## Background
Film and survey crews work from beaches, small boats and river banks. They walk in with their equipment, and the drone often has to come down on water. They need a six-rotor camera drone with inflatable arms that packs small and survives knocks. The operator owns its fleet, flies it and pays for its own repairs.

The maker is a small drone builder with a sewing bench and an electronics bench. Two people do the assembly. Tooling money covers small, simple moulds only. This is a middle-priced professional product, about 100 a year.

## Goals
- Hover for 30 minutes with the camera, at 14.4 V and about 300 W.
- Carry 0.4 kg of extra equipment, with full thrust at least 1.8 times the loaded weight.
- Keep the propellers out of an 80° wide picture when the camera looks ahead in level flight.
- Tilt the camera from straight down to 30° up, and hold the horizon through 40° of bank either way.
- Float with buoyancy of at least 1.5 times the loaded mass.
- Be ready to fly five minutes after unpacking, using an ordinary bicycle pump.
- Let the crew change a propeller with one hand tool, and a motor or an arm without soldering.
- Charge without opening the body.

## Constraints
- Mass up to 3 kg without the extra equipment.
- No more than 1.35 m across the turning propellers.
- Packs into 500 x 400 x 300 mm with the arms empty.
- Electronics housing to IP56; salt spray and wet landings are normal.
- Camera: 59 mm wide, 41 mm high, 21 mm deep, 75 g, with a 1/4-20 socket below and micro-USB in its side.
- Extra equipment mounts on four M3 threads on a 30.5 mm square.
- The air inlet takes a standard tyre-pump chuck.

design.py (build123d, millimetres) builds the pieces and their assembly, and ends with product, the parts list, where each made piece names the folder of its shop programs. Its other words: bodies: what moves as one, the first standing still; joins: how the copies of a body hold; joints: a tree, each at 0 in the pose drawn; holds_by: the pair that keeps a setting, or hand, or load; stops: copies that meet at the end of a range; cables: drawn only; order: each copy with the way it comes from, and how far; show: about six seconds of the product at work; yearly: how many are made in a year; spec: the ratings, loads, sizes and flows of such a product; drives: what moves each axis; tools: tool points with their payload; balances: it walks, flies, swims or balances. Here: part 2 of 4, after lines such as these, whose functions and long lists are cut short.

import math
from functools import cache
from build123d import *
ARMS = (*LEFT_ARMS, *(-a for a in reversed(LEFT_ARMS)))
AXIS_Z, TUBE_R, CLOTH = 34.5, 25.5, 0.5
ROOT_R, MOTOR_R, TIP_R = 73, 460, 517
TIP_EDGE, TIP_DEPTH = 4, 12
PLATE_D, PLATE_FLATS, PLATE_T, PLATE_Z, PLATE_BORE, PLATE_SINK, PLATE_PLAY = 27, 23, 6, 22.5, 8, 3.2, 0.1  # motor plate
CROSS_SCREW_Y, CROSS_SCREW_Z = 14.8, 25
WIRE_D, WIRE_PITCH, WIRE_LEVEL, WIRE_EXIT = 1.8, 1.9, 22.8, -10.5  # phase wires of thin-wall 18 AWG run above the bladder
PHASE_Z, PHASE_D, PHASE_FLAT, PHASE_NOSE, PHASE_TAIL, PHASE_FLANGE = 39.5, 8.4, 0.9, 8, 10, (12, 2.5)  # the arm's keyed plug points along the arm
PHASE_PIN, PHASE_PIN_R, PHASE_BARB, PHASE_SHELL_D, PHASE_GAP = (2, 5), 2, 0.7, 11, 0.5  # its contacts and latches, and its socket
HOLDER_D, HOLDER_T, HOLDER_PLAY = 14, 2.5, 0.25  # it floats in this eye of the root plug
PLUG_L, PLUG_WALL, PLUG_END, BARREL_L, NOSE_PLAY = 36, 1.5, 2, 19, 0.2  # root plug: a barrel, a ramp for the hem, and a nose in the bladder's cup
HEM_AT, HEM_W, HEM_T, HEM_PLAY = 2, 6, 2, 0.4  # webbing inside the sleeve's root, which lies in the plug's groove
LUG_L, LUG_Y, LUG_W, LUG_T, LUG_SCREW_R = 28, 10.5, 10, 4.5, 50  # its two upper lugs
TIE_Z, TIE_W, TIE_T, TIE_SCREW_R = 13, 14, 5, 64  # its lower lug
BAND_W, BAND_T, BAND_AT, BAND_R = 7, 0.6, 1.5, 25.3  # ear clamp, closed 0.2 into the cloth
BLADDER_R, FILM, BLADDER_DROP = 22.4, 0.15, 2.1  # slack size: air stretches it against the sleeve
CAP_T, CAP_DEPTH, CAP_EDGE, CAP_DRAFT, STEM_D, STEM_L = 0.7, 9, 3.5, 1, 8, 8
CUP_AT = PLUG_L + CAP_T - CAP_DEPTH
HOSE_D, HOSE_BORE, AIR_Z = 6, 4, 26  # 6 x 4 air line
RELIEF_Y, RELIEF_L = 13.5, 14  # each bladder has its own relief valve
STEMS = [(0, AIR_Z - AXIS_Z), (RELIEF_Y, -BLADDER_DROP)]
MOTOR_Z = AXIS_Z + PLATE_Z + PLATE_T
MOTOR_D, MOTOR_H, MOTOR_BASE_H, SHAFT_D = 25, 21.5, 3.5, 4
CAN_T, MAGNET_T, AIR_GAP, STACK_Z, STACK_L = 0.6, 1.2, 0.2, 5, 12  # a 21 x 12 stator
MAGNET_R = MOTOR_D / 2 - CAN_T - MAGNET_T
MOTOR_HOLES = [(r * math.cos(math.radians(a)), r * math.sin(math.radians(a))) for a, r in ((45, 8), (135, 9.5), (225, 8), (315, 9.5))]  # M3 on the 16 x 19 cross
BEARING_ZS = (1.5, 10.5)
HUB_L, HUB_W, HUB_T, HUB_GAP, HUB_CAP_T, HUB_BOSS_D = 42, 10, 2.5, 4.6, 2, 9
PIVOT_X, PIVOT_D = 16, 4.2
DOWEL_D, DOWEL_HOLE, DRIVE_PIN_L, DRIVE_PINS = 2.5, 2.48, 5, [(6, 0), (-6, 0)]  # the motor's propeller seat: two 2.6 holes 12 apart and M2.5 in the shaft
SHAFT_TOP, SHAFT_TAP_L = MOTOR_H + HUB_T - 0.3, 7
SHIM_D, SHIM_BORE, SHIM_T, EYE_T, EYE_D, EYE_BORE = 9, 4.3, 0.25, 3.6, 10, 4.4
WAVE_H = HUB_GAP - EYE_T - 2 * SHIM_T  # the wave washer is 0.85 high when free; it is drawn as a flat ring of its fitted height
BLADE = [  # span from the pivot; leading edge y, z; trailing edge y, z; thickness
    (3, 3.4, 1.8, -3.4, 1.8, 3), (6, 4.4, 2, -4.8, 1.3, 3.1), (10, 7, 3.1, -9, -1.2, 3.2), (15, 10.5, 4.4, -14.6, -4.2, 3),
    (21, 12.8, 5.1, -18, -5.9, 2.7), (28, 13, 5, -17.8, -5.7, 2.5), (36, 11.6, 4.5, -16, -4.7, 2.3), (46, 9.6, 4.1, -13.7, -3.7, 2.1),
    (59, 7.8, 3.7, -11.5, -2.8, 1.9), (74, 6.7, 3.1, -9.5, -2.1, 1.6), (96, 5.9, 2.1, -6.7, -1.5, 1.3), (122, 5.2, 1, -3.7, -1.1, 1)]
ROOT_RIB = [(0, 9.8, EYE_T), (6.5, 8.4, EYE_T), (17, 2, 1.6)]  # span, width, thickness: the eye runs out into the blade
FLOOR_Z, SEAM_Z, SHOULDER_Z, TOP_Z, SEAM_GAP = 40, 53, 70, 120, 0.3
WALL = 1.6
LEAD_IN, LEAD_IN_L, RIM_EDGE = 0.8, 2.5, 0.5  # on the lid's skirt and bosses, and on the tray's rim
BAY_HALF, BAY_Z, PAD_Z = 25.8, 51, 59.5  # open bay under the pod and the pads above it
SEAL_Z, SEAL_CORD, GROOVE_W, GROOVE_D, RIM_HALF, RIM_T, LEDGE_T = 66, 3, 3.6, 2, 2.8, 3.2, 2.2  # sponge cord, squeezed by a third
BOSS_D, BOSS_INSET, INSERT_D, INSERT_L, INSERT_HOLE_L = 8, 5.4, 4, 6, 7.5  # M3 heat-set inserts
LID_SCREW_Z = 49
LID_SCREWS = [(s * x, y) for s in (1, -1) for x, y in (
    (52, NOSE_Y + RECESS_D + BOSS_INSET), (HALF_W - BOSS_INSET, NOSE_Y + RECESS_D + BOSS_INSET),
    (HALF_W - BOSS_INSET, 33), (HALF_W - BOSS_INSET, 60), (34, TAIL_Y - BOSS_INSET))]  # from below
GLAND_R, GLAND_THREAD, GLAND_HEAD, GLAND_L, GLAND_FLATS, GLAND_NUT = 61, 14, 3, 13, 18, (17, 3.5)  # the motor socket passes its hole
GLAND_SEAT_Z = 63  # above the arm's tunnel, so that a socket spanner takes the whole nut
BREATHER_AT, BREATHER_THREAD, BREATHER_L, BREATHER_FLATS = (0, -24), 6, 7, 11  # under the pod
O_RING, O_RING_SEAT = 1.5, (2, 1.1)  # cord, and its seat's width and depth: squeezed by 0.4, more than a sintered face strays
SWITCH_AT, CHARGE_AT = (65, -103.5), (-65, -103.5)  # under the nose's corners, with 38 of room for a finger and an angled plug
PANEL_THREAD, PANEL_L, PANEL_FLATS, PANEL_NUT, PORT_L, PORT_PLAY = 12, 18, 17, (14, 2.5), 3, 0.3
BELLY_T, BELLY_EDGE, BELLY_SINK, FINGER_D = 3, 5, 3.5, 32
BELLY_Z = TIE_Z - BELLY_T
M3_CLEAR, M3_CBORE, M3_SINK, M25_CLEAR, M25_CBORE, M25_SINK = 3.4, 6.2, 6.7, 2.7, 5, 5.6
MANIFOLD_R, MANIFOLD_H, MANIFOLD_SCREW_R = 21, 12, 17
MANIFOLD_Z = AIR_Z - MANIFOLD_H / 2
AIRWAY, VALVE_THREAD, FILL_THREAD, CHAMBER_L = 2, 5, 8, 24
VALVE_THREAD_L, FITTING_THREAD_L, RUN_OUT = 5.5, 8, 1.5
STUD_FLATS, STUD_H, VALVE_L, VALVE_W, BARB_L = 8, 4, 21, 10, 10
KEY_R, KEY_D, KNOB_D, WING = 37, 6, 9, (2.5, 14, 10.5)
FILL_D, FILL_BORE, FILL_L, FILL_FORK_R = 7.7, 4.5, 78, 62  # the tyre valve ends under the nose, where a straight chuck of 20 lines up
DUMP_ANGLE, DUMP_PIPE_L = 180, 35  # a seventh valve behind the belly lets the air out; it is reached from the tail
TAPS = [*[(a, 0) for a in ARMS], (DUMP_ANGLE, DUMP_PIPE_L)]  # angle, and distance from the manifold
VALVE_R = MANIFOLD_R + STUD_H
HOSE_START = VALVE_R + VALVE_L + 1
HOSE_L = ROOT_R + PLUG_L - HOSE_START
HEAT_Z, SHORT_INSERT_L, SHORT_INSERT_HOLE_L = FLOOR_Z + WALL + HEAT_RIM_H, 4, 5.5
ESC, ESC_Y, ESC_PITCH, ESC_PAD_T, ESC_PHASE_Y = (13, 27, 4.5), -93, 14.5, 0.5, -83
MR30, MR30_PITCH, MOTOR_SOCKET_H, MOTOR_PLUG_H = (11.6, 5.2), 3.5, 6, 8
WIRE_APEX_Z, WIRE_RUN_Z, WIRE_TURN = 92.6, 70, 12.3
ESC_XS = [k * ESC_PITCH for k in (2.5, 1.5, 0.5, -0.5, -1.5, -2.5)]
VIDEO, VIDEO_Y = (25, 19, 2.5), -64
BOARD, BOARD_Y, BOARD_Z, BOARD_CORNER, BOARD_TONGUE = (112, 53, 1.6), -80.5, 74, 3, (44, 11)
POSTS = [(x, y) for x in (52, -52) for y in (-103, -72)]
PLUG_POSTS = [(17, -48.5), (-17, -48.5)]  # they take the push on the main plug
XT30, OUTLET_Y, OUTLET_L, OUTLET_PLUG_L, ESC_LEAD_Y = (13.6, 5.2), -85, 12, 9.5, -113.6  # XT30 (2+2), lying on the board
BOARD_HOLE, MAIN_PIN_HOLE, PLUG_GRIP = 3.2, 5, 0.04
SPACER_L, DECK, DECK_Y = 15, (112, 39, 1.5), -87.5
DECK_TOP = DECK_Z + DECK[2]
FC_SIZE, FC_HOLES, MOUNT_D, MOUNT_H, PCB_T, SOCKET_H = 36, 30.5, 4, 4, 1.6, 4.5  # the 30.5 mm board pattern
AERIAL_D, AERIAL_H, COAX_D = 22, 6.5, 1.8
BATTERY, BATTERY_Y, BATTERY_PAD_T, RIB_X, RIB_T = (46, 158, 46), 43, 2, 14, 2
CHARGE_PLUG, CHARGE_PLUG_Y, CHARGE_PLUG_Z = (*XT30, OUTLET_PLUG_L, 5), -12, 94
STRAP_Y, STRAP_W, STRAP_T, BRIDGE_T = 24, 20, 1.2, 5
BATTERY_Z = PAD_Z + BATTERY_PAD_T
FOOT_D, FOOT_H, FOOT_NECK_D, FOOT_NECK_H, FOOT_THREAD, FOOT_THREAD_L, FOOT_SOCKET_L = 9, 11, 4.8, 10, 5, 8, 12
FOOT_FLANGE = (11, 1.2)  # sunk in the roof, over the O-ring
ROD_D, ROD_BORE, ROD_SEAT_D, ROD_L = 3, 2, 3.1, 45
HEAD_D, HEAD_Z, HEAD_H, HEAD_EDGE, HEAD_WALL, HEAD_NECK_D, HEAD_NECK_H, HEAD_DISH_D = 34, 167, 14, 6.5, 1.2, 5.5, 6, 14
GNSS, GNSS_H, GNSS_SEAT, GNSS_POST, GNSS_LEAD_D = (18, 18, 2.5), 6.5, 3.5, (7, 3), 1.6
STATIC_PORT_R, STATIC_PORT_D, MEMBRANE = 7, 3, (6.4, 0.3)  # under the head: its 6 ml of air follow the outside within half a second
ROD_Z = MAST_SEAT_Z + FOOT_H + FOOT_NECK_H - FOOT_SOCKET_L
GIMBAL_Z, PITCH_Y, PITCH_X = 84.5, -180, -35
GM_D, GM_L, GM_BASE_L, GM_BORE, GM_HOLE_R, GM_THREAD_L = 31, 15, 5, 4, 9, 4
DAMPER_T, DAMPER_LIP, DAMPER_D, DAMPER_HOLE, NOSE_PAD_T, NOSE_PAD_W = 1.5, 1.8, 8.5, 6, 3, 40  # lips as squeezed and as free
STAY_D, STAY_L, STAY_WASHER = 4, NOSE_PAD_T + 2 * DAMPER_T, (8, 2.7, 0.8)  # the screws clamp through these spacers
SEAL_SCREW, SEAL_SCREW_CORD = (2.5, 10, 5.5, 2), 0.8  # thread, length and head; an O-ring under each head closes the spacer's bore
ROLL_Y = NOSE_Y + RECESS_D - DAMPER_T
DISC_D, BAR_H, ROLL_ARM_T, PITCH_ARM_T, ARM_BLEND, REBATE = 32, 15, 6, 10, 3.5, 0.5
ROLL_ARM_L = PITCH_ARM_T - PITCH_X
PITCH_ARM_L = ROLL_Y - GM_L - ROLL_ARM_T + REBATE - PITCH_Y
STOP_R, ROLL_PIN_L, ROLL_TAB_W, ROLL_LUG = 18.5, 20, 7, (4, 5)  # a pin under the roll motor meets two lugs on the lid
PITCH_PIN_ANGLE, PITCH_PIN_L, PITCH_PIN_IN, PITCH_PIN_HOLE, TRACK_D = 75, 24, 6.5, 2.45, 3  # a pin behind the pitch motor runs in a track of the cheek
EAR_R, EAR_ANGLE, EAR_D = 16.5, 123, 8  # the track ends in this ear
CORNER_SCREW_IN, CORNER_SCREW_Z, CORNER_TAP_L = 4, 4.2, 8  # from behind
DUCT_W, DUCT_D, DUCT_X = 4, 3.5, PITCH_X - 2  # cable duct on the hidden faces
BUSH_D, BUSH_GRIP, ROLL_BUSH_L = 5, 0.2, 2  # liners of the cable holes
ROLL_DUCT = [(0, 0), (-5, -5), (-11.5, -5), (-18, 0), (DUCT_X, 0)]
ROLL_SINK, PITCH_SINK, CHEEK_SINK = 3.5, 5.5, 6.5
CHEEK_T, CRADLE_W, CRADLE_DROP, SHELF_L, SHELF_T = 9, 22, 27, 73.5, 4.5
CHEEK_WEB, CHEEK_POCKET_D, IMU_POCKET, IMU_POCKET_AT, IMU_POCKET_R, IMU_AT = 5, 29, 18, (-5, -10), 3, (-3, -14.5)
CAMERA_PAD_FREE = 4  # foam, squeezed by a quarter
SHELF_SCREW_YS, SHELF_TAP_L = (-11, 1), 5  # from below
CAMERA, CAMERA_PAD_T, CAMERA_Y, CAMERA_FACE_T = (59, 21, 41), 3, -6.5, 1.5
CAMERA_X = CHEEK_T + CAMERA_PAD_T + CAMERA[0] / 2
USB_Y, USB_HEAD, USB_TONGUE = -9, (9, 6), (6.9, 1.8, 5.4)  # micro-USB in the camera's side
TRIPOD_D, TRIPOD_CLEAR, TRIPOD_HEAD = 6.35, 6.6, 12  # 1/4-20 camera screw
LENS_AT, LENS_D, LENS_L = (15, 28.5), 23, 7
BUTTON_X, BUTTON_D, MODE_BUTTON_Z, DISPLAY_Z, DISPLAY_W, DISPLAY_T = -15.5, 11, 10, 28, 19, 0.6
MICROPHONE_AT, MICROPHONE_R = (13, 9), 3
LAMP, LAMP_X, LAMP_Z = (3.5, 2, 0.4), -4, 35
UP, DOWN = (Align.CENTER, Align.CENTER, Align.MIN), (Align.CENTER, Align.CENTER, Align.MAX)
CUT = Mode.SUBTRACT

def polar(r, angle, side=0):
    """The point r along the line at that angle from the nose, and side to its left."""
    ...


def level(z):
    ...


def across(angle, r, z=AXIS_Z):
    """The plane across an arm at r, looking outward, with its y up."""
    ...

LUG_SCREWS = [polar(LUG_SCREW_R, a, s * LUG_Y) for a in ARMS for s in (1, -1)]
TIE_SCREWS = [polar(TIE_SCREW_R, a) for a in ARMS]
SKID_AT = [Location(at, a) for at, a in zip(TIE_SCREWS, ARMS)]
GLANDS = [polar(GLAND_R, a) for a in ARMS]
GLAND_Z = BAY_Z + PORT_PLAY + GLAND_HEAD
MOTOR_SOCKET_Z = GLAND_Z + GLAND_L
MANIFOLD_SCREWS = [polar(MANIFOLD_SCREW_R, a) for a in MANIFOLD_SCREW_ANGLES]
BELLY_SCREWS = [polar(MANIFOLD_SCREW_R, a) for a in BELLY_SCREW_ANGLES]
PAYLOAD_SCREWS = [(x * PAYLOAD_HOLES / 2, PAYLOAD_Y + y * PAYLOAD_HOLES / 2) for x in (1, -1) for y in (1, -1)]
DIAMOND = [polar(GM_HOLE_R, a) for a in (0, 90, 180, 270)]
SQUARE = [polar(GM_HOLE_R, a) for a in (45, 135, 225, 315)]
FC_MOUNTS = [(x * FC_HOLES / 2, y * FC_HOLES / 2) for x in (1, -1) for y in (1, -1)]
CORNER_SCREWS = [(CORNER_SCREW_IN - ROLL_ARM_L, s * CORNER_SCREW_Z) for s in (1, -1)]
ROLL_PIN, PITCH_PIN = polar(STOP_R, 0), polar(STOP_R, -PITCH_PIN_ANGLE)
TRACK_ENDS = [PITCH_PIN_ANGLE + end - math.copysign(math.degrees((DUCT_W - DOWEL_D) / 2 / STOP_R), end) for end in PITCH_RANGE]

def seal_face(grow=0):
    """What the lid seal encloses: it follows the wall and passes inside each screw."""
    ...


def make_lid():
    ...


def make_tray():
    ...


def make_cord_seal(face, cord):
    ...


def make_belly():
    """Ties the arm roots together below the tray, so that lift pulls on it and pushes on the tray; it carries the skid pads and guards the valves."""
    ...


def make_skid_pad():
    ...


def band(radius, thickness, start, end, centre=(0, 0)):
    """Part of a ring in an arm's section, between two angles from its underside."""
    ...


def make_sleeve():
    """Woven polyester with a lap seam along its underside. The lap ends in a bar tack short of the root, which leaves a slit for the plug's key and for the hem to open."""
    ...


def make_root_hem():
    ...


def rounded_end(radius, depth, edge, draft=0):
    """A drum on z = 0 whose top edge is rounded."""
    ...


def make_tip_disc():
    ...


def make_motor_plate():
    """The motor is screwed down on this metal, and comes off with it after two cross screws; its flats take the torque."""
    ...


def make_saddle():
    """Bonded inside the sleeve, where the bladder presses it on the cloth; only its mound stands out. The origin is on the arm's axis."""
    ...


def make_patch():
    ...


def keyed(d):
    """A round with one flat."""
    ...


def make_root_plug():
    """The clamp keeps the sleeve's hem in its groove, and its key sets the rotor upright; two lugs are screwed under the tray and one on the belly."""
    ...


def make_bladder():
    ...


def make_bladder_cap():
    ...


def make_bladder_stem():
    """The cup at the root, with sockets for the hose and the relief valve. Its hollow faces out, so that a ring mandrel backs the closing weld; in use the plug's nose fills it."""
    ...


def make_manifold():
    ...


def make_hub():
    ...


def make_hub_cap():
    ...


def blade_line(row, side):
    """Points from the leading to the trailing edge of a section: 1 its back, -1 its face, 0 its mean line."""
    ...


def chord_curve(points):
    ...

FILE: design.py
def blade_rows(count=25):
    """Sections at steps that widen toward the tip, on smooth curves through the listed ones."""
    rates = [[(v - u) / (b[0] - a[0]) for u, v in zip(a, b)] for a, b in zip(BLADE, BLADE[1:])]
    slopes = [rates[0], *([2 * p * q / (p + q) if p * q > 0 else 0 for p, q in zip(a, b)] for a, b in zip(rates, rates[1:])), rates[-1]]
    rows = []
    for i in range(count):
        span = BLADE[0][0] + (BLADE[-1][0] - BLADE[0][0]) * (i / (count - 1)) ** 1.25
        k = max(k for k in range(len(BLADE) - 1) if BLADE[k][0] <= span)
        h = BLADE[k + 1][0] - BLADE[k][0]
        t = (span - BLADE[k][0]) / h
        rows.append([(1 + 2 * t) * (1 - t) ** 2 * a + t * (1 - t) ** 2 * h * p + t * t * (3 - 2 * t) * b + t * t * (t - 1) * h * q
                     for a, b, p, q in zip(BLADE[k], BLADE[k + 1], slopes[k], slopes[k + 1])])
    return rows


@cache
def make_blade_ccw():
    with BuildPart() as blade:
        for row in blade_rows():
            back, face = blade_line(row, 1), blade_line(row, -1)
            with BuildSketch(Plane.YZ.offset(row[0])):
                with BuildLine():
                    add(chord_curve(back))
                    Line(back[-1], face[-1])
                    add(chord_curve(face))
                    Line(face[0], back[0])
                make_face()
        loft()
        for span, width, thick in ROOT_RIB:
            with BuildSketch(Plane.YZ.offset(span)):
                with Locations((0, EYE_T / 2)):
                    Rectangle(width, thick)
        loft(ruled=True)
        Cylinder(EYE_D / 2, EYE_T, align=UP)
        Hole(EYE_BORE / 2)
    return blade.part


def make_blade_cw():
    with BuildPart() as blade:
        add(mirror(make_blade_ccw(), Plane.XZ, mode=Mode.PRIVATE))
    return blade.part


# ================================================================ mast
def make_mast_foot():
    top, r, neck, screw, flange = FOOT_H + FOOT_NECK_H, FOOT_D / 2, FOOT_NECK_D / 2, FOOT_THREAD / 2, FOOT_FLANGE[0] / 2
    with BuildPart() as foot:
        with BuildSketch(Plane.XZ):
            Polygon((ROD_BORE / 2, -FOOT_THREAD_L), (screw - 0.5, -FOOT_THREAD_L), (screw, 0.5 - FOOT_THREAD_L), (screw, 0), (flange, 0), (flange, FOOT_FLANGE[1]), (r, FOOT_FLANGE[1]),
                    (r, FOOT_H - 1.5), (r - 1.5, FOOT_H), (neck, FOOT_H), (neck, top - 0.3), (neck - 0.3, top), (ROD_SEAT_D / 2, top),
                    (ROD_SEAT_D / 2, top - FOOT_SOCKET_L), (ROD_BORE / 2, top - FOOT_SOCKET_L), align=None)
        revolve(axis=Axis.Z)
    return foot.part


def head_half():
    """Half of the mast head's shell, open at z = 0."""
    with BuildPart() as shell:
        add(rounded_end(HEAD_D / 2, HEAD_H / 2, HEAD_EDGE))
        add(rounded_end(HEAD_D / 2 - HEAD_WALL, HEAD_H / 2 - HEAD_WALL, HEAD_EDGE - HEAD_WALL), mode=CUT)
    return shell.part


def make_mast_cap():
    with BuildPart() as cap:
        add(head_half())
        with Locations((0, 0, HEAD_H / 2)):
            Cylinder(HEAD_DISH_D / 2 + 1, HEAD_WALL + 0.6, align=DOWN)
            Cone(HEAD_DISH_D / 2 - 1, HEAD_DISH_D / 2, 0.6, align=DOWN, mode=CUT)
    return cap.part


def make_mast_head():
    inner = HEAD_D / 2 - HEAD_WALL
    with BuildPart() as head:  # z = 0 at its underside
        with Locations(Location((0, 0, HEAD_H / 2), (180, 0, 0))):
            add(head_half())
        with BuildSketch(Plane.XZ):  # the lip that centres the cap
            Polygon((inner + 0.3, HEAD_H / 2 - 2), (inner + 0.3, HEAD_H / 2), (inner - 0.2, HEAD_H / 2), (inner - 0.3, HEAD_H / 2 + 1.2),
                    (inner - 1.3, HEAD_H / 2 + 1.2), (inner - 1.3, HEAD_H / 2 - 2), align=None)
        revolve(axis=Axis.Z)
        Cylinder(GNSS_POST[0] / 2, GNSS_SEAT - 1, align=UP)  # the lead's cores fan out over it, and the module stands on three posts
        with Locations(*[polar(STATIC_PORT_R + 1, a) for a in (0, 120, -120)]):
            Cylinder(GNSS_POST[1] / 2, GNSS_SEAT, align=UP)
        with Locations((0, STATIC_PORT_R)):
            Cylinder(STATIC_PORT_D / 2, HEAD_WALL, align=UP, mode=CUT)
        Cone(HEAD_NECK_D / 2 - 0.3, HEAD_NECK_D / 2 + 0.3, HEAD_NECK_H, align=DOWN)
        with Locations((0, 0, ROD_Z + ROD_L - HEAD_Z)):
            Cylinder(ROD_SEAT_D / 2, 2 * HEAD_NECK_H, align=DOWN, mode=CUT)
        Hole(ROD_BORE / 2)
    return head.part


# ================================================================ gimbal (flat pieces: z = 0 on the face toward the motor)
def lever_outline(length):
    """A disc with a bar toward -x."""
    with BuildSketch() as lever:
        Circle(DISC_D / 2)
        Rectangle(length, BAR_H, align=(Align.MAX, Align.CENTER))
        fillet([v for v in lever.vertices() if -DISC_D / 2 < v.X < 0], ARM_BLEND)
    return lever.sketch


def duct(points):
    with BuildSketch() as slots:
        for a, b in zip(points, points[1:]):
            SlotCenterPoint(((a[0] + b[0]) / 2, (a[1] + b[1]) / 2), b, DUCT_W)
    return slots.sketch


def roll_arm_outline():
    with BuildSketch() as arm:
        add(lever_outline(ROLL_ARM_L))
        SlotCenterPoint((0, -STOP_R / 2), ROLL_PIN, ROLL_TAB_W)
        fillet([v for v in arm.vertices() if abs(abs(v.X) - ROLL_TAB_W / 2) < 0.01 and -DISC_D / 2 < v.Y < 0], ARM_BLEND)
    return arm.sketch


def make_roll_arm():
    with BuildPart() as arm:
        extrude(roll_arm_outline(), ROLL_ARM_T)
        with Locations(ROLL_PIN):
            Hole(DOWEL_HOLE / 2)
        with Locations((-ROLL_ARM_L, 0, ROLL_ARM_T)):  # the pitch arm sits in this rebate
            Box(2 * PITCH_ARM_T, 2 * BAR_H, 2 * REBATE, mode=CUT)
        extrude(duct(ROLL_DUCT), DUCT_D, dir=(0, 0, 1), mode=CUT)
        with Locations(ROLL_DUCT[-1]):
            Hole(BUSH_D / 2)
        with Locations(*[(x, y, ROLL_ARM_T) for x, y in DIAMOND]):
            CounterBoreHole(M25_CLEAR / 2, M25_CBORE / 2, ROLL_SINK)
        with Locations(*[Location((x, y, 0), (180, 0, 0)) for x, y in CORNER_SCREWS]):
            CounterSinkHole(M25_CLEAR / 2, M25_SINK / 2, counter_sink_angle=90)
    return arm.part


def make_pitch_arm():
    with BuildPart() as arm:  # acetal: it lies furthest from the roll axis, and its weight loads the roll motor
        extrude(lever_outline(PITCH_ARM_L), PITCH_ARM_T)
        extrude(duct([(0, 0), (-PITCH_ARM_L, 0)]), DUCT_D, dir=(0, 0, 1), mode=CUT)
        with Locations(*[(x, y, PITCH_ARM_T) for x, y in SQUARE]):
            CounterBoreHole(M25_CLEAR / 2, M25_CBORE / 2, PITCH_SINK)
        with Locations(PITCH_PIN):
            Cylinder(PITCH_PIN_HOLE / 2, PITCH_PIN_IN, align=UP, mode=CUT)
        with BuildSketch(Plane.YZ.offset(-PITCH_ARM_L)):
            with Locations(*[(y, PITCH_ARM_T - CORNER_SCREW_IN) for _, y in CORNER_SCREWS]):
                Circle(2.5 / 2)
        extrude(amount=CORNER_TAP_L, mode=CUT)
    return arm.part


def cheek_outline():
    with BuildSketch() as cheek:
        Circle(DISC_D / 2)
        with Locations((-DISC_D / 2, 0)):
            Rectangle(CRADLE_W, CRADLE_DROP, align=(Align.MIN, Align.MAX))
        fillet([v for v in cheek.vertices() if v.X > 0 and -DISC_D / 2 < v.Y < -1], ARM_BLEND)
        with Locations(polar(EAR_R, EAR_ANGLE)):
            Circle(EAR_D / 2)
        fillet([v for v in cheek.vertices() if v.Y > 1 and abs(math.hypot(v.X, v.Y) - DISC_D / 2) < 0.01], ARM_BLEND)
    return cheek.sketch


def make_cradle_cheek():
    with BuildPart() as cheek:
        extrude(cheek_outline(), CHEEK_T)
        with Locations(*[(x, y, CHEEK_T) for x, y in SQUARE]):
            CounterBoreHole(M25_CLEAR / 2, M25_CBORE / 2, CHEEK_SINK)
        Hole(BUSH_D / 2)
        with BuildSketch(level(CHEEK_WEB)):  # pocket for the inertial sensor and the camera's plug
            Circle(CHEEK_POCKET_D / 2)
            with Locations(IMU_POCKET_AT):
                RectangleRounded(IMU_POCKET, IMU_POCKET, IMU_POCKET_R)
        extrude(amount=CHEEK_T - CHEEK_WEB, mode=CUT)
        with BuildSketch():
            add(band(STOP_R - DUCT_W / 2, DUCT_W, *TRACK_ENDS))
            with Locations(*[polar(STOP_R, a) for a in TRACK_ENDS]):
                Circle(DUCT_W / 2)
        extrude(amount=TRACK_D, mode=CUT)
        with BuildSketch(Plane.XZ.offset(CRADLE_DROP)):
            with Locations(*[(y, CHEEK_T / 2) for y in SHELF_SCREW_YS]):
                Circle(2.5 / 2)
        extrude(amount=-SHELF_TAP_L, mode=CUT)
    return cheek.part


def shelf_outline():
    with BuildSketch() as shelf:
        with Locations((0, -DISC_D / 2)):
            Rectangle(SHELF_L, CRADLE_W, align=Align.MIN)
    return shelf.sketch


def make_camera_shelf():
    with BuildPart() as shelf:  # z = 0 on its underside
        extrude(shelf_outline(), SHELF_T)
        with Locations(*[Location((CHEEK_T / 2, y, 0), (180, 0, 0)) for y in SHELF_SCREW_YS]):
            CounterSinkHole(M25_CLEAR / 2, M25_SINK / 2, counter_sink_angle=90)
        with Locations(Location((CAMERA_X, CAMERA_Y, 0), (180, 0, 0))):
            CounterSinkHole(TRIPOD_CLEAR / 2, TRIPOD_HEAD / 2, counter_sink_angle=90)
    return shelf.part


def make_camera_pad():
    with BuildPart() as pad:  # keeps the camera square and covers the sensor
        with BuildSketch():
            with Locations((-DISC_D / 2, 1 - CRADLE_DROP)):
                RectangleRounded(CRADLE_W - 2, CAMERA[2] - 3, 2, align=Align.MIN)
            with Locations((USB_Y - USB_HEAD[0] / 2 - 0.2, 0)):  # window for the camera's plug and lead
                RectangleRounded(USB_HEAD[0] / 2 - USB_Y + 2, USB_HEAD[1] + 1, 0.5, align=(Align.MIN, Align.CENTER), mode=CUT)
        extrude(amount=CAMERA_PAD_FREE)
    return pad.part


# ================================================================ bought parts
def ring(outside, bore, height, z=0):
    with BuildPart() as part:
        with BuildSketch(level(z)):
            Circle(outside / 2)
            Circle(bore / 2, mode=CUT)
        extrude(amount=height)
    return part.part


def hexagon(flats, z, height):
    with BuildSketch(level(z)) as face:
        RegularPolygon(flats / 2, 6, major_radius=False)
    return extrude(face.sketch, height, mode=Mode.PRIVATE)


def make_cap_screw(d, length, head_d, head_h, key):
    with BuildPart() as screw:
        Cylinder(head_d / 2, head_h, align=UP)
        chamfer(screw.edges().group_by(Axis.Z)[-1], d / 12)
        Cylinder(d / 2, length, align=DOWN)
        add(hexagon(key, head_h * 0.45, head_h), mode=CUT)
    return screw.part


def make_sunk_screw(d, length, head_d, key):
    with BuildPart() as screw:
        Cone(d / 2, head_d / 2, (head_d - d) / 2, align=DOWN)
        Cylinder(d / 2, length, align=DOWN)
        add(hexagon(key, -d * 0.4, d), mode=CUT)
    return screw.part


def make_button_screw(d, length, head_d, head_h, key):
    with BuildPart() as screw:
        add(rounded_end(head_d / 2, head_h, head_h * 0.85))
        Cylinder(d / 2, length, align=DOWN)
        add(hexagon(key, head_h * 0.25, head_h), mode=CUT)
    return screw.part


def make_dowel(length):
    with BuildPart() as dowel:
        Cylinder(DOWEL_D / 2, length, align=UP)
        chamfer(dowel.edges().filter_by(GeomType.CIRCLE), 0.25)
    return dowel.part


def make_nut(d, flats, height):
    with BuildPart() as nut:
        add(hexagon(flats, 0, height))
        Hole(d / 2)
    return nut.part


def make_o_ring(bore, cord=O_RING):
    with BuildPart() as o_ring:
        Torus((bore + cord) / 2, cord / 2)
    return o_ring.part


def make_sealing_screw():
    d, length, head_d, head_h = SEAL_SCREW
    with BuildPart() as screw:
        add(make_button_screw(d, length, head_d, head_h, 1.5))
        Cylinder(d / 2 + SEAL_SCREW_CORD, head_h / 2, align=UP)
        add(ring(d + 2.6 * SEAL_SCREW_CORD, d, 0.75 * SEAL_SCREW_CORD), mode=CUT)
    return screw.part


def make_spacer():
    with BuildPart() as spacer:
        add(hexagon(5.5, 0, SPACER_L))
        Cylinder(1.5, 6, align=DOWN)
        with Locations((0, 0, SPACER_L)):
            Cylinder(1.5, 7, align=DOWN, mode=CUT)
    return spacer.part


def make_ear_clamp():
    with BuildPart() as clamp:
        with BuildSketch(Plane.YZ):
            Circle(BAND_R + BAND_T)
            with PolarLocations(BAND_R + 1.2, 1, start_angle=-45):
                RectangleRounded(3.4, 7, 1)
                Rectangle(2.2, 5.8, mode=CUT)
            Circle(BAND_R + BAND_T)
            Circle(BAND_R, mode=CUT)
        extrude(amount=BAND_W)
    return clamp.part


def wound_stator(bore, yoke_r, tip_r, z, stack, overhang):
    """Twelve teeth on a yoke, each with its coil."""
    with BuildPart() as stator:
        with BuildSketch(level(z)):
            Circle(tip_r)
            Circle(tip_r - 0.8, mode=CUT)
            with PolarLocations(tip_r, 12, start_angle=15):
                Rectangle(3, 1.2, mode=CUT)
            with PolarLocations((yoke_r + tip_r - 1) / 2, 12):
                Rectangle(tip_r - yoke_r, 1.6)
            Circle(yoke_r)
            Circle(bore / 2, mode=CUT)
        extrude(amount=stack)
        with BuildSketch(level(z - overhang)):
            with PolarLocations((yoke_r + tip_r - 0.7) / 2, 12):
                Rectangle(tip_r - yoke_r - 1.5, 3.2)
        extrude(amount=stack + 2 * overhang)
    return stator.part


def magnets(radius, z, height):
    with BuildPart() as poles:  # fourteen poles
        with BuildSketch(level(z)):
            with PolarLocations(radius + MAGNET_T / 2, 14):
                Rectangle(MAGNET_T, radius * 0.36)
        extrude(amount=height)
    return poles.part


def make_motor_base():
    with BuildPart() as base:
        Cylinder(MOTOR_D / 2, MOTOR_BASE_H, align=UP)
        chamfer(base.edges().group_by(Axis.Z)[0], 0.6)
        Cylinder(5.4, BEARING_ZS[1] + 4, align=UP)
        Hole(3.5)
        Cylinder(4.5, BEARING_ZS[0] + 4, align=UP, mode=CUT)
        with Locations((0, 0, BEARING_ZS[1])):
            Cylinder(4.5, 4, align=UP, mode=CUT)
        with Locations(*MOTOR_HOLES):
            Hole(3 / 2)
        with BuildSketch():
            with Locations((WIRE_EXIT, 0)):
                SlotCenterToCenter(2 * WIRE_PITCH, WIRE_D + 0.4, rotation=90)
        extrude(amount=MOTOR_BASE_H, mode=CUT)
    return base.part


def shaft_collar():
    """The hub screw draws the bell down on it."""
    return ring(SHAFT_D + 1.2, SHAFT_D - 1, 1, BEARING_ZS[1] + 4)


def make_motor_bell():
    r, low, high = MOTOR_D / 2, MOTOR_BASE_H + 0.5, MOTOR_H
    with BuildPart() as bell:
        with BuildSketch(Plane.XZ):
            Polygon((r - CAN_T, low), (r, low), (r, high - 2.4), (r - 0.8, high - 1.6), (8.4, high - 0.4), (8, high), (0, high), (0, high - 7),
                    (3.2, high - 7), (3.2, high - 3), (r - CAN_T, high - 3), align=None)
        revolve(axis=Axis.Z)
        with BuildSketch(level(high)):  # vents
            with PolarLocations(0, 5, start_angle=18):
                SlotArc(CenterArc((0, 0), 10, -20, 40, mode=Mode.PRIVATE), 2.8)
        extrude(amount=-4, mode=CUT)
        add(magnets(MAGNET_R, STACK_Z, STACK_L))
        Hole(SHAFT_D / 2 - 0.01)
        add(shaft_collar(), mode=CUT)
        with Locations(*DRIVE_PINS):
            Hole(DOWEL_D / 2 + 0.05)
    return bell.part


def make_motor_shaft():
    with BuildPart() as shaft:
        with Locations((0, 0, 0.3)):
            Cylinder(SHAFT_D / 2 - 0.01, SHAFT_TOP - 0.3, align=UP)
        chamfer(shaft.edges().group_by(Axis.Z)[-1], 0.3)
        add(shaft_collar())
        with Locations((0, 0, SHAFT_TOP)):
            Cylinder(2.5 / 2, SHAFT_TAP_L, align=DOWN, mode=CUT)
        add(ring(SHAFT_D + 1, 3.2, 0.65, 0.85), mode=CUT)
    return shaft.part


def make_gimbal_base():
    with BuildPart() as base:
        Cylinder(GM_D / 2, GM_BASE_L - 0.3, align=UP)
        chamfer(base.edges().group_by(Axis.Z)[-1], 0.4)
        Cylinder(5.5, GM_L - 4.5, align=UP)
        Hole(GM_BORE / 2)
        with Locations((0, 0, 1)):
            Cylinder(3.03, GM_L, align=UP, mode=CUT)
        with Locations(*DIAMOND):
            Cylinder(2.5 / 2, GM_THREAD_L, align=UP, mode=CUT)
    return base.part


def make_gimbal_bell():
    with BuildPart() as bell:
        with Locations((0, 0, GM_BASE_L)):
            Cylinder(GM_D / 2, GM_L - GM_BASE_L, align=UP)
            chamfer(bell.edges().filter_by(GeomType.CIRCLE), 0.4)
            Cylinder(GM_D / 2 - 1.2, GM_L - GM_BASE_L - 4.4, align=UP, mode=CUT)
        add(magnets(13, GM_BASE_L + 0.6, 4.4))
        with Locations((0, 0, GM_L)):
            Cylinder(3, GM_L - 1.1, align=DOWN)
        Hole(GM_BORE / 2)
        with Locations(*[(x, y, GM_L) for x, y in DIAMOND]):
            Cylinder(2.5 / 2, GM_THREAD_L, align=DOWN, mode=CUT)
    return bell.part


def make_grommet(flange, neck, bore, wall, lip):
    """Sits in a wall that lies between z = 0 and z = wall."""
    with BuildPart() as grommet:
        add(ring(flange, bore, lip, -lip))
        add(ring(neck, bore, wall))
        add(ring(flange, bore, lip, wall))
    return grommet.part


def make_soft_mount():
    with BuildPart() as mount:  # one groove for the deck, one for the board
        Cylinder(MOUNT_D / 2 + 1.2, MOUNT_H, align=UP)
        for z, wall, way in ((0, DECK[2], -1), (MOUNT_H, PCB_T, 1)):
            with Locations(Location((0, 0, z), (90 - 90 * way, 0, 0))):
                Cylinder(MOUNT_D / 2, wall, align=UP)
                with Locations((0, 0, wall)):
                    Cone(MOUNT_D / 2 + 0.6, MOUNT_D / 2 - 0.5, 1.5, align=UP)
        Hole(0.8)
    return mount.part


def make_port_fitting(thread, length, flats, head, bore, nose_d=0, nose_l=0):
    """A screw-in fitting: its thread points to -z, its hexagon stands on z = 0."""
    with BuildPart() as fitting:
        add(hexagon(flats, 0, head))
        Cylinder(thread / 2, length, align=DOWN)
        if nose_d:
            Cylinder(nose_d / 2, head + nose_l, align=UP)
            chamfer(fitting.edges().group_by(Axis.Z)[-1], 0.5)
        if bore:
            Hole(bore / 2)
    return fitting.part


def make_dump_pipe():
    with BuildPart() as pipe:
        add(make_port_fitting(VALVE_THREAD, VALVE_THREAD_L, STUD_FLATS, DUMP_PIPE_L, AIRWAY + 0.5))
        with Locations((0, 0, DUMP_PIPE_L)):
            Cylinder(VALVE_THREAD / 2, VALVE_THREAD_L + RUN_OUT, align=DOWN, mode=CUT)
    return pipe.part


PHASE_PINS = [polar(PHASE_PIN_R, a) for a in (30, 150, 270)]


def make_gland():
    """An angled feed-through: its keyed socket hangs between the root plug's lugs and faces the arm."""
    drop, reach = GLAND_Z - PHASE_Z, ROOT_R - PHASE_FLANGE[1] - PHASE_GAP - GLAND_R
    mouth = Plane((reach, 0, drop), x_dir=(0, -1, 0), z_dir=(1, 0, 0))
    with BuildPart() as gland:
        add(make_port_fitting(GLAND_THREAD, GLAND_L, GLAND_FLATS, GLAND_HEAD, 0))
        Cylinder(PHASE_D / 2, drop, align=UP)
        with Locations(mouth):
            Cylinder(PHASE_SHELL_D / 2, reach + PHASE_SHELL_D / 2 - 1, align=DOWN)
            Cone(PHASE_D / 2, PHASE_D / 2 + LEAD_IN, LEAD_IN, align=DOWN, mode=CUT)
        extrude(mouth * keyed(PHASE_D), -PHASE_NOSE, mode=CUT)
        with BuildSketch(mouth.offset(-PHASE_NOSE)):
            with Locations(*PHASE_PINS):
                Circle(PHASE_PIN[0] / 2)
        extrude(amount=PHASE_PIN[1])
    return gland.part


def make_phase_plug():
    """Its flange bears on the root plug's eye at z = 0, and two latches catch behind it."""
    r, front, latch = PHASE_D / 2, -PHASE_FLANGE[1] - PHASE_NOSE, HOLDER_T + 0.1
    with BuildPart() as plug:
        with BuildSketch(level(front)):
            add(keyed(PHASE_D + PLUG_GRIP))
        extrude(amount=PHASE_NOSE)
        chamfer(plug.edges().group_by(Axis.Z)[0], 0.4)
        Cylinder(PHASE_FLANGE[0] / 2, PHASE_FLANGE[1], align=DOWN)
        extrude(keyed(PHASE_D), PHASE_TAIL)
        with BuildSketch(Plane.YZ):
            Polygon((r - 1, latch), (r + PHASE_BARB, latch), (r + PHASE_BARB, latch + 0.5), (r - 1, PHASE_TAIL - 1), align=None)
            mirror(about=Plane.YZ)
        extrude(amount=1.5, both=True)
        with BuildSketch(Plane.YZ):
            Polygon((r - 1.8, latch - 0.5), (r + 1, latch - 0.5), (r + 1, latch), (r - 1, latch), (r - 1, PHASE_TAIL - 1.5), (r - 1.8, PHASE_TAIL - 1.5), align=None)
            mirror(about=Plane.YZ)
        extrude(amount=r, both=True, mode=CUT)
        with Locations(*[(x, y, front) for x, y in PHASE_PINS]):
            Cylinder(PHASE_PIN[0] / 2, PHASE_PIN[1], align=UP, mode=CUT)
    return plug.part


def make_relief_valve():
    with BuildPart() as valve:  # its ball and spring, between the two mouths, are left undrawn
        Cylinder(STEM_D / 2, RELIEF_L, align=DOWN)
        Cylinder(HOSE_D / 2, STEM_L, align=UP)
        Cylinder(AIRWAY / 2 + 0.5, STEM_L, align=UP, mode=CUT)
        with Locations((0, 0, -RELIEF_L)):
            Cylinder(AIRWAY / 2 + 0.5, RELIEF_L / 2, align=UP, mode=CUT)
    return valve.part

def make_valve_body():
    with BuildPart() as body:  # z along the air way, the key's axis along y; it swivels on its stud
        Box(VALVE_W, VALVE_W, VALVE_L, align=UP)
        chamfer(body.edges().filter_by(Axis.Z), 1)
        Cylinder(HOSE_BORE / 2, VALVE_L + BARB_L, align=UP)
        with Locations((0, 0, VALVE_L + BARB_L)):
            Cone(HOSE_BORE / 2 + 0.2, HOSE_BORE / 2 - 0.3, 3, align=DOWN)
        Hole(AIRWAY / 2)
        Cylinder(VALVE_THREAD / 2, STUD_H, align=UP, mode=CUT)
        with Locations((0, 0, KEY_R - VALVE_R)):
            Cylinder(KEY_D / 2, VALVE_W, rotation=(90, 0, 0), mode=CUT)
    return body.part


def make_valve_key():
    with BuildPart() as key:  # drawn shut
        Cylinder(KEY_D / 2 - 0.02, VALVE_W)
        with Locations((0, 0, VALVE_W / 2)):
            Cylinder(KEY_D / 2 + 0.8, 1, align=UP)
        with Locations((0, 0, -VALVE_W / 2)):
            Cylinder(KNOB_D / 2, 2, align=DOWN)
            Box(*WING, align=DOWN)
        Cylinder(AIRWAY / 2, KEY_D + 1, rotation=(90, 0, 0), mode=CUT)
    return key.part


def make_module(size, chips=(), sockets=(), holes=()):
    """A bought circuit board with its larger parts (x, y, length, width, height) and its keyed sockets (x, y, length)."""
    with BuildPart() as module:
        with BuildSketch():
            RectangleRounded(*size[:2], 1.5)
            if holes:
                with Locations(*holes):
                    Circle(MOUNT_D / 2, mode=CUT)
        extrude(amount=size[2])
        for x, y, length, width, height in chips:
            with Locations((x, y, size[2])):
                Box(length, width, height, align=UP)
        for x, y, length in sockets:
            with Locations((x, y, size[2])):
                Box(length, 4, SOCKET_H, align=UP)
            with Locations((x, y + 2, size[2] + SOCKET_H)):
                Box(length / 3, 1.2, 2.5, align=DOWN, mode=CUT)
    return module.part


def plug_body(length, width, z, height):
    """A shell with two corners cut off, so that it goes in one way only."""
    with BuildSketch(level(z)) as face:
        Rectangle(length, width)
        chamfer(face.vertices().group_by(Axis.X)[0], width * 0.28)
    return extrude(face.sketch, height, mode=Mode.PRIVATE)


def make_plug(length, width, height, nose):
    with BuildPart() as plug:
        add(plug_body(length, width, 0, height))
        add(plug_body(length - 1.6 + PLUG_GRIP, width - 1.6 + PLUG_GRIP, -nose, nose))
    return plug.part


def make_socket(length, width, height, nose):
    with BuildPart() as socket:
        add(plug_body(length, width, 0, height))
        add(plug_body(length - 1.6, width - 1.6, height - nose, nose), mode=CUT)
    return socket.part


def make_aerial():
    with BuildPart() as aerial:  # three round boards on the end of their coax
        Cylinder(COAX_D, AERIAL_H, align=UP)
        for z, d in ((0, AERIAL_D / 2), (AERIAL_H * 0.4, AERIAL_D), (AERIAL_H - 1, AERIAL_D)):
            with Locations((0, 0, z)):
                Cylinder(d / 2, 1, align=UP)
    return aerial.part


def make_membrane():
    with BuildPart() as membrane:
        Cylinder(MEMBRANE[0] / 2, MEMBRANE[1], align=UP)
    return membrane.part


def make_camera_plug():
    with BuildPart() as plug:  # its lead leaves sideways
        Box(*USB_HEAD, CHEEK_T + CAMERA_PAD_T - CHEEK_WEB, align=DOWN)
        Box(*[size - 0.1 for size in USB_TONGUE], align=UP)
        chamfer(plug.edges().group_by(Axis.Z)[-1], 0.3)
    return plug.part


def make_esc():
    with BuildPart() as esc:
        Box(*ESC, align=UP)
        fillet(esc.edges().filter_by(Axis.Y).group_by(Axis.Z)[-1], 0.5)
    return esc.part


def make_slab(length, width, height):
    with BuildPart() as slab:
        Box(length, width, height, align=UP)
    return slab.part


CHARGE_FACE = Plane((-BATTERY[0] / 2, CHARGE_PLUG_Y - BATTERY_Y, CHARGE_PLUG_Z - BATTERY_Z), x_dir=(0, 1, 0), z_dir=(-1, 0, 0)).location


def make_battery():
    length, width, _, nose = CHARGE_PLUG
    with BuildPart() as pack:  # eight 21700 cells of 21.7 x 70.8, two wide, two high and two long, with their circuit at the front, in shrink sleeve
        Box(*BATTERY, align=UP)
        fillet(pack.edges().filter_by(Axis.Y), 5)
        with Locations(CHARGE_FACE):
            add(plug_body(length - 1.6, width - 1.6, -nose, nose), mode=CUT)
    return pack.part


def make_strap():
    low = PAD_Z - 4 - BATTERY_Z + STRAP_T / 2 + 0.3
    with BuildPart() as strap:
        with BuildSketch(Plane.XZ):
            with Locations((0, (BATTERY[2] + low) / 2)):
                RectangleRounded(BATTERY[0] + 2 * STRAP_T, BATTERY[2] - low + 2 * STRAP_T, 5 + STRAP_T)
                RectangleRounded(BATTERY[0], BATTERY[2] - low, 5, mode=CUT)
        extrude(amount=STRAP_W / 2, both=True)
    return strap.part


CAMERA_FRONT = Plane.XZ.offset(CAMERA[1] / 2 - CAMERA_FACE_T)


def camera_windows():
    with BuildSketch() as windows:
        with Locations(LENS_AT):
            Circle(LENS_D / 2)
            with Locations((LENS_D / 4, LENS_D / 4)):
                RectangleRounded(LENS_D / 2 + 0.4, LENS_D / 2 + 0.4, 2)
        with Locations((BUTTON_X, MODE_BUTTON_Z)):
            Circle(BUTTON_D / 2)
    return windows.sketch


def make_camera_body():
    with BuildPart() as camera:
        with BuildSketch(CAMERA_FRONT):
            RectangleRounded(CAMERA[0], CAMERA[2], 2, align=(Align.CENTER, Align.MIN))
        extrude(amount=CAMERA_FACE_T - CAMERA[1])
        extrude(CAMERA_FRONT * camera_windows(), CAMERA_FACE_T + 0.5)
        with Locations(CAMERA_FRONT.offset(CAMERA_FACE_T + LENS_L) * Pos(*LENS_AT)):
            Cone(LENS_D / 2 - 0.2, LENS_D / 2 - 1.2, LENS_L, align=DOWN)
            Cylinder(7, 2, align=DOWN, mode=CUT)
        with Locations((BUTTON_X, 0, CAMERA[2])):  # shutter button
            Cylinder(BUTTON_D / 2, 0.8, align=UP)
        with Locations((CAMERA[0] / 2 - 3.5, CAMERA[1] / 2, 22)):  # accessory port
            Box(3, 2, 24, mode=CUT)
        with Locations(Plane.YZ.offset(-CAMERA[0] / 2) * Pos(USB_Y - CAMERA_Y, CRADLE_DROP)):
            Box(*USB_TONGUE, align=UP, mode=CUT)
        with Locations((LAMP_X, 0, CAMERA[2]), Location((LAMP_X, CAMERA[1] / 2, LAMP_Z), (-90, 0, 0))):  # recording lamps
            Box(*LAMP, align=DOWN, mode=CUT)
        Cylinder(TRIPOD_D / 2, 6.5, align=UP, mode=CUT)
    return camera.part


def make_camera_face():
    with BuildPart() as face:
        with BuildSketch(CAMERA_FRONT):
            RectangleRounded(CAMERA[0], CAMERA[2], 2, align=(Align.CENTER, Align.MIN))
            add(camera_windows(), mode=CUT)
        extrude(amount=CAMERA_FACE_T)
        add(make_camera_display(), mode=CUT)
        with BuildSketch(CAMERA_FRONT):
            with Locations(MICROPHONE_AT):
                Circle(0.4)
                with PolarLocations(MICROPHONE_R, 6):
                    Circle(0.4)
        extrude(amount=CAMERA_FACE_T, mode=CUT)
    return face.part


def make_camera_display():
    with BuildPart() as display:
        with BuildSketch(CAMERA_FRONT.offset(CAMERA_FACE_T)):
            with Locations((BUTTON_X, DISPLAY_Z)):
                RectangleRounded(DISPLAY_W, DISPLAY_W, 1)
        extrude(amount=-DISPLAY_T)
    return display.part


def make_camera_lens():
    with BuildPart() as lens:
        with Locations(CAMERA_FRONT.offset(CAMERA_FACE_T + LENS_L - 2) * Pos(*LENS_AT)):
            add(rounded_end(7, 2.6, 2))
    return lens.part


# ================================================================ places
FLIP = Rot(180, 0, 0)
ALONG = Plane.YZ.location  # turns a piece's z along the arm
ARM_AT = [Pos(0, 0, AXIS_Z) * Rot(0, 0, a - 90) for a in ARMS]
ROOT_AT = [arm * Pos(ROOT_R, 0, 0) for arm in ARM_AT]
SADDLE_AT = [arm * Pos(MOTOR_R, 0, 0) for arm in ARM_AT]
MOTOR_AT = [at * Pos(0, 0, MOTOR_Z - AXIS_Z) for at in SADDLE_AT]
ROTOR_AT = [at * Rot(0, 0, 90) for at in MOTOR_AT]
HUB_AT = [at * Pos(0, 0, MOTOR_H) for at in ROTOR_AT]
PIVOT_AT = [at * Rot(0, 0, turn) * Pos(PIVOT_X, 0, HUB_T) for at in HUB_AT for turn in (0, 180)]
CCW = [k % 4 < 2 for k in range(12)]
ROLL_AT = Plane((0, ROLL_Y, GIMBAL_Z), x_dir=(1, 0, 0), z_dir=(0, -1, 0)).location
ROLL_ARM_AT = ROLL_AT * Pos(0, 0, GM_L)
PITCH_AT = Plane((PITCH_X, PITCH_Y, GIMBAL_Z), x_dir=(0, 1, 0), z_dir=(1, 0, 0)).location
PITCH_ARM_AT = PITCH_AT * Rot(0, 180, 0)
CHEEK_AT = PITCH_AT * Pos(0, 0, GM_L)
SHELF_AT = Pos(PITCH_X + GM_L, PITCH_Y, GIMBAL_Z - CRADLE_DROP - SHELF_T)
CAMERA_AT = SHELF_AT * Pos(CAMERA_X, CAMERA_Y, SHELF_T)
GM_AT = [ROLL_AT, PITCH_AT * Rot(0, 0, 45)]
BOARD_TOP, FC_Z = BOARD_Z + BOARD[2], DECK_TOP + MOUNT_H
PHASE_WAYS = [  # on the left side, from over each gland toward its speed controller
    [(GLANDS[0][0], GLANDS[0][1] - WIRE_TURN, WIRE_APEX_Z), (GLANDS[0][0], GLANDS[0][1] - WIRE_TURN, WIRE_RUN_Z - 1.5), (ESC_XS[0], ESC_PHASE_Y, WIRE_RUN_Z - 1.5)],
    [(x, y, WIRE_RUN_Z) for x, y in ((38.2, -24), (36.5, -52), (ESC_XS[1], -68), (ESC_XS[1], ESC_PHASE_Y))],
    [(x, y, WIRE_RUN_Z) for x, y in ((32.5, 12), (32, -24), (28, -50), (ESC_XS[2], -68), (ESC_XS[2], ESC_PHASE_Y))]]
PHASE_WAYS += [[(-x, y, z) for x, y, z in way] for way in reversed(PHASE_WAYS)]
MOTOR_SOCKET_AT = [Pos(x, y, MOTOR_SOCKET_Z) * Rot(0, 0, 90 + math.degrees(math.atan2(way[0][1] - y, way[0][0] - x))) for (x, y), way in zip(GLANDS, PHASE_WAYS)]
DAMPER_AT = ROLL_AT * Pos(0, 0, -DAMPER_T - NOSE_PAD_T)
OUTLET_AT = [Plane((x, OUTLET_Y, BOARD_TOP + XT30[1] / 2), x_dir=(1, 0, 0), z_dir=(0, -1, 0)).location for x in ESC_XS]
BATTERY_AT = Pos(0, BATTERY_Y, BATTERY_Z)
ROOF_Z = TOP_Z - WALL
FC_SOCKETS = {"power": (3.5, 15, 15), "video": (-8, 15, 6), "gimbal": (13, 6, 7), "receiver": (13, -6, 7), "gnss": (-13, 6, 7), "camera": (-13, -6, 7)}
GIMBAL_SOCKETS = {"roll": (-7, -13, 6), "pitch": (0, -13, 6), "sensor": (7, -13, 6), "power": (6, 13, 6), "flight": (-6, 6, 7)}
VIDEO_SOCKETS = {"flight": (2, 6, 6), "aerial": (-5, 6, 4)}
COUPLER_SOCKETS = {"transmitter": (5, 0, 4), "aerial": (-5, 0, 4)}

if __name__ == "__main__":
    sleeve, tip_disc, saddle, patch, root_plug, ear_clamp = make_sleeve(), make_tip_disc(), make_saddle(), make_patch(), make_root_plug(), make_ear_clamp()
    root_hem, motor_plate, skid_pad, phase_plug = make_root_hem(), make_motor_plate(), make_skid_pad(), make_phase_plug()
    bladder, bladder_cap, bladder_stem, relief_valve = make_bladder(), make_bladder_cap(), make_bladder_stem(), make_relief_valve()
    hose, hose_clip = ring(HOSE_D, HOSE_BORE, HOSE_L), ring(HOSE_D + 1.2, HOSE_D, 4)
    valve_stud, valve_body, valve_key = make_port_fitting(VALVE_THREAD, VALVE_THREAD_L, STUD_FLATS, STUD_H, AIRWAY, VALVE_THREAD, STUD_H), make_valve_body(), make_valve_key()
    motor_base, motor_bell, motor_shaft, motor_stator = make_motor_base(), make_motor_bell(), make_motor_shaft(), wound_stator(10.8, 6.4, MAGNET_R - AIR_GAP, STACK_Z, STACK_L, 1.2)
    motor_bearing, motor_clip = ring(9, SHAFT_D, 4), ring(7, 3.2, 0.6, 0.9)
    hub, hub_cap, blade_ccw, blade_cw = make_hub(), make_hub_cap(), make_blade_ccw(), make_blade_cw()
    drive_pin, hub_screw = make_dowel(DRIVE_PIN_L), make_button_screw(2.5, 12, 4.7, 1.4, 1.5)
    shim, wave_washer = ring(SHIM_D, SHIM_BORE, SHIM_T), ring(SHIM_D, SHIM_BORE, WAVE_H)
    gimbal_base, gimbal_bell, gimbal_stator = make_gimbal_base(), make_gimbal_bell(), wound_stator(11, 7, 12.7, 6, 3.4, 0.8)
    insert, short_insert, spacer, soft_mount = ring(INSERT_D, 3, INSERT_L, -INSERT_L), ring(INSERT_D, 3, SHORT_INSERT_L, -SHORT_INSERT_L), make_spacer(), make_soft_mount()
    damper, stay, stay_washer = make_grommet(DAMPER_D, DAMPER_HOLE, STAY_D, NOSE_PAD_T, DAMPER_LIP), ring(STAY_D, M25_CLEAR, STAY_L), ring(*STAY_WASHER)
    m3x6, m3x8, m3x10, m3x16, m3x25 = (make_cap_screw(3, length, 5.5, 3, 2.5) for length in (6, 8, 10, 16, 25))
    m25x6, m25x8 = (make_cap_screw(2.5, length, 4.5, 2.5, 2) for length in (6, 8))
    button_m3x6, sealing_screw, screw_seal = make_button_screw(3, 6, 5.7, 1.65, 2), make_sealing_screw(), make_o_ring(SEAL_SCREW[0], SEAL_SCREW_CORD)
    gland_seal, panel_seal = make_o_ring(GLAND_THREAD), make_o_ring(PANEL_THREAD)
    sunk_m3x8 = make_sunk_screw(3, 8, M3_SINK, 2)
    sunk_m25x8, sunk_m25x10, sunk_m25x12 = (make_sunk_screw(2.5, length, M25_SINK, 1.5) for length in (8, 10, 12))
    gland, gland_nut, panel_nut = make_gland(), make_nut(GLAND_THREAD, *GLAND_NUT), make_nut(PANEL_THREAD, *PANEL_NUT)
    esc, motor_socket, motor_plug = make_esc(), make_socket(*MR30, MOTOR_SOCKET_H, 4), make_plug(*MR30, MOTOR_PLUG_H, 4)
    outlet, outlet_plug = make_socket(*XT30, OUTLET_L, 5), make_plug(*XT30, OUTLET_PLUG_L, 5)
    flight_controller = make_module((FC_SIZE, FC_SIZE, PCB_T), [(0, -1, 12, 12, 1.5), (3, 9, 4, 4, 1), (-4, 9, 5, 3, 1.2), (0, -14.5, 9, 7, 3.2)], FC_SOCKETS.values(), FC_MOUNTS)
    gimbal_board = make_module((25, 34, 2.5), [(2, -2, 8, 8, 1.4), (-7, -5, 5, 5, 1), (7, 6, 5, 5, 1)], GIMBAL_SOCKETS.values())
    video_board = make_module(VIDEO, [(-3, -3, 14, 11, 3), (8, -3, 4, 4, 1.5)], VIDEO_SOCKETS.values())
    receiver = make_module((24, 14, 2.5), [(-2, 0, 6, 6, 1.2), (-9, 0, 3, 8, 4)], [(7, 0, 6)])
    assembly = Compound(children=[
        make_tray(),  # Tray-1
        make_lid(),  # Lid-1
        make_belly(),  # Belly-1
        Pos(0, 0, SEAL_Z - GROOVE_D + SEAL_CORD / 2) * make_cord_seal(seal_face(), SEAL_CORD),  # Lid seal-1
        *[Pos(x, y, SEAM_Z) * FLIP * insert for x, y in LID_SCREWS],  # Lid insert
        *[Pos(x, y, LID_SCREW_Z) * FLIP * m3x10 for x, y in LID_SCREWS],  # Lid screw
        *[Pos(x, y, BAY_Z) * FLIP * insert for x, y in LUG_SCREWS],  # Tray insert
        *[Pos(x, y, MANIFOLD_Z + MANIFOLD_H) * FLIP * insert for x, y in MANIFOLD_SCREWS + BELLY_SCREWS],  # Tray insert
        *[Pos(x, y, BOARD_Z) * insert for x, y in POSTS + PLUG_POSTS],  # Tray insert
        *[Pos(x, y, FLOOR_Z) * FLIP * insert for x, y in PAYLOAD_SCREWS],  # Payload insert
        *[Pos(x, y, BAY_Z - LUG_T) * FLIP * m3x10 for x, y in LUG_SCREWS],  # Arm screw
        *[Pos(x, y, TIE_Z) * FLIP * short_insert for x, y in TIE_SCREWS],  # Plug insert
        *[Pos(x, y, BELLY_Z) * FLIP * sunk_m3x8 for x, y in TIE_SCREWS],  # Tie screw
        *[Pos(x, y, MANIFOLD_Z) * FLIP * m3x16 for x, y in MANIFOLD_SCREWS],  # Manifold screw
        *[Pos(x, y, BELLY_Z + BELLY_SINK) * FLIP * m3x25 for x, y in BELLY_SCREWS],  # Belly screw
        *[at * skid_pad for at in SKID_AT],  # Skid pad
        *[Pos(x, y, GLAND_Z) * Rot(0, 0, a - 90) * FLIP * gland for (x, y), a in zip(GLANDS, ARMS)],  # Cable gland
        *[Pos(x, y, GLAND_SEAT_Z) * Rot(0, 0, a - 90) * gland_nut for (x, y), a in zip(GLANDS, ARMS)],  # Gland nut
        *[Pos(x, y, GLAND_Z + O_RING_SEAT[1] / 2) * gland_seal for x, y in GLANDS],  # Gland seal
        *[at * Pos(0, 0, PHASE_Z - AXIS_Z) * ALONG * phase_plug for at in ROOT_AT],  # Phase plug
        Pos(*BREATHER_AT, BAY_Z) * FLIP * make_port_fitting(BREATHER_THREAD, BREATHER_L, BREATHER_FLATS, 3, 0, 8, 2),  # Breather-1
        Pos(*BREATHER_AT, BAY_Z + O_RING_SEAT[1] / 2) * make_o_ring(BREATHER_THREAD),  # Breather seal-1
        Pos(*BREATHER_AT, BAY_Z + PORT_L) * make_nut(BREATHER_THREAD, 10, 3),  # Breather nut-1
        Pos(*SWITCH_AT, FLOOR_Z) * FLIP * make_port_fitting(PANEL_THREAD, PANEL_L, PANEL_FLATS, 2, 0, 9, 2),  # Main switch-1
        Pos(*CHARGE_AT, FLOOR_Z) * FLIP * make_port_fitting(PANEL_THREAD, PANEL_L, PANEL_FLATS, 2, 0, 14, 8),  # Charge socket-1
        *[Pos(x, y, FLOOR_Z + PORT_L) * panel_nut for x, y in (SWITCH_AT, CHARGE_AT)],  # Switch nut
        *[Pos(x, y, FLOOR_Z + O_RING_SEAT[1] / 2) * panel_seal for x, y in (SWITCH_AT, CHARGE_AT)],  # Panel seal
        Pos(0, 0, MANIFOLD_Z) * make_manifold(),  # Manifold-1
        across(0, MANIFOLD_R, AIR_Z).location * make_port_fitting(FILL_THREAD, FITTING_THREAD_L, 10, STUD_H, FILL_BORE, FILL_D, FILL_L),  # Fill valve-1
        across(DUMP_ANGLE, MANIFOLD_R, AIR_Z).location * make_dump_pipe(),  # Dump pipe-1
        *[across(a, MANIFOLD_R + more, AIR_Z).location * valve_stud for a, more in TAPS],  # Valve stud
        *[across(a, VALVE_R + more, AIR_Z).location * valve_body for a, more in TAPS],  # Valve body
        *[Rot(0, 0, a - 90) * Pos(KEY_R + more, 0, AIR_Z) * valve_key for a, more in TAPS],  # Valve key
        *[across(a, HOSE_START, AIR_Z).location * hose for a in ARMS],  # Hose
        *[across(a, HOSE_START + 1, AIR_Z).location * hose_clip for a in ARMS],  # Hose clip
        *[at * root_plug for at in ROOT_AT],  # Root plug
        *[at * sleeve for at in ROOT_AT],  # Sleeve
        *[at * Pos(HEM_AT, 0, 0) * root_hem for at in ROOT_AT],  # Root hem
        *[at * Pos(BAND_AT, 0, 0) * ear_clamp for at in ROOT_AT],  # Ear clamp
        *[arm * Pos(TIP_R - TIP_DEPTH, 0, 0) * ALONG * tip_disc for arm in ARM_AT],  # Tip disc
        *[at * Pos(CUP_AT, 0, -BLADDER_DROP) * bladder for at in ROOT_AT],  # Bladder
        *[at * Pos(CUP_AT, 0, -BLADDER_DROP) * ALONG * bladder_stem for at in ROOT_AT],  # Bladder stem
        *[arm * Pos(TIP_R - CLOTH - CAP_DEPTH, 0, -BLADDER_DROP) * ALONG * bladder_cap for arm in ARM_AT],  # Bladder cap
        *[at * Pos(PLUG_L - STEM_L, *STEMS[1]) * ALONG * relief_valve for at in ROOT_AT],  # Relief valve
        *[at * saddle for at in SADDLE_AT],  # Saddle
        *[at * patch for at in SADDLE_AT],  # Patch
        *[at * Pos(0, 0, PLATE_Z) * motor_plate for at in SADDLE_AT],  # Motor plate
        *[at * Pos(0, s * CROSS_SCREW_Y, CROSS_SCREW_Z) * Rot(-90 * s, 0, 0) * sunk_m25x10 for at in SADDLE_AT for s in (1, -1)],  # Cross screw
        *[at * Pos(x, y, PLATE_Z + PLATE_SINK) * FLIP * m3x6 for at in SADDLE_AT for x, y in MOTOR_HOLES],  # Motor screw
        *[at * motor_base for at in MOTOR_AT],  # Motor base
        *[at * motor_stator for at in MOTOR_AT],  # Motor stator
        *[at * Pos(0, 0, z) * motor_bearing for at in MOTOR_AT for z in BEARING_ZS],  # Motor bearing
        *[at * motor_bell for at in ROTOR_AT],  # Motor bell
        *[at * motor_shaft for at in ROTOR_AT],  # Motor shaft
        *[at * motor_clip for at in ROTOR_AT],  # Motor circlip
        *[at * hub for at in HUB_AT],  # Hub
        *[at * Pos(x, y, HUB_T - DRIVE_PIN_L) * drive_pin for at in HUB_AT for x, y in DRIVE_PINS],  # Drive pin
        *[at * Pos(0, 0, HUB_T + HUB_GAP + HUB_CAP_T) * hub_screw for at in HUB_AT],  # Hub screw
        *[at * Pos(0, 0, HUB_T + HUB_GAP) * hub_cap for at in HUB_AT],  # Hub cap
        *[at * Pos(0, 0, HUB_GAP + HUB_CAP_T) * sunk_m25x8 for at in PIVOT_AT],  # Pivot screw
        *[at * shim for at in PIVOT_AT],  # Blade shim
        *[at * Pos(0, 0, SHIM_T + EYE_T) * shim for at in PIVOT_AT],  # Blade shim
        *[at * Pos(0, 0, HUB_GAP - WAVE_H) * wave_washer for at in PIVOT_AT],  # Wave washer
        *[at * Pos(0, 0, SHIM_T) * blade_ccw for at, ccw in zip(PIVOT_AT, CCW) if ccw],  # Blade CCW
        *[at * Pos(0, 0, SHIM_T) * blade_cw for at, ccw in zip(PIVOT_AT, CCW) if not ccw],  # Blade CW
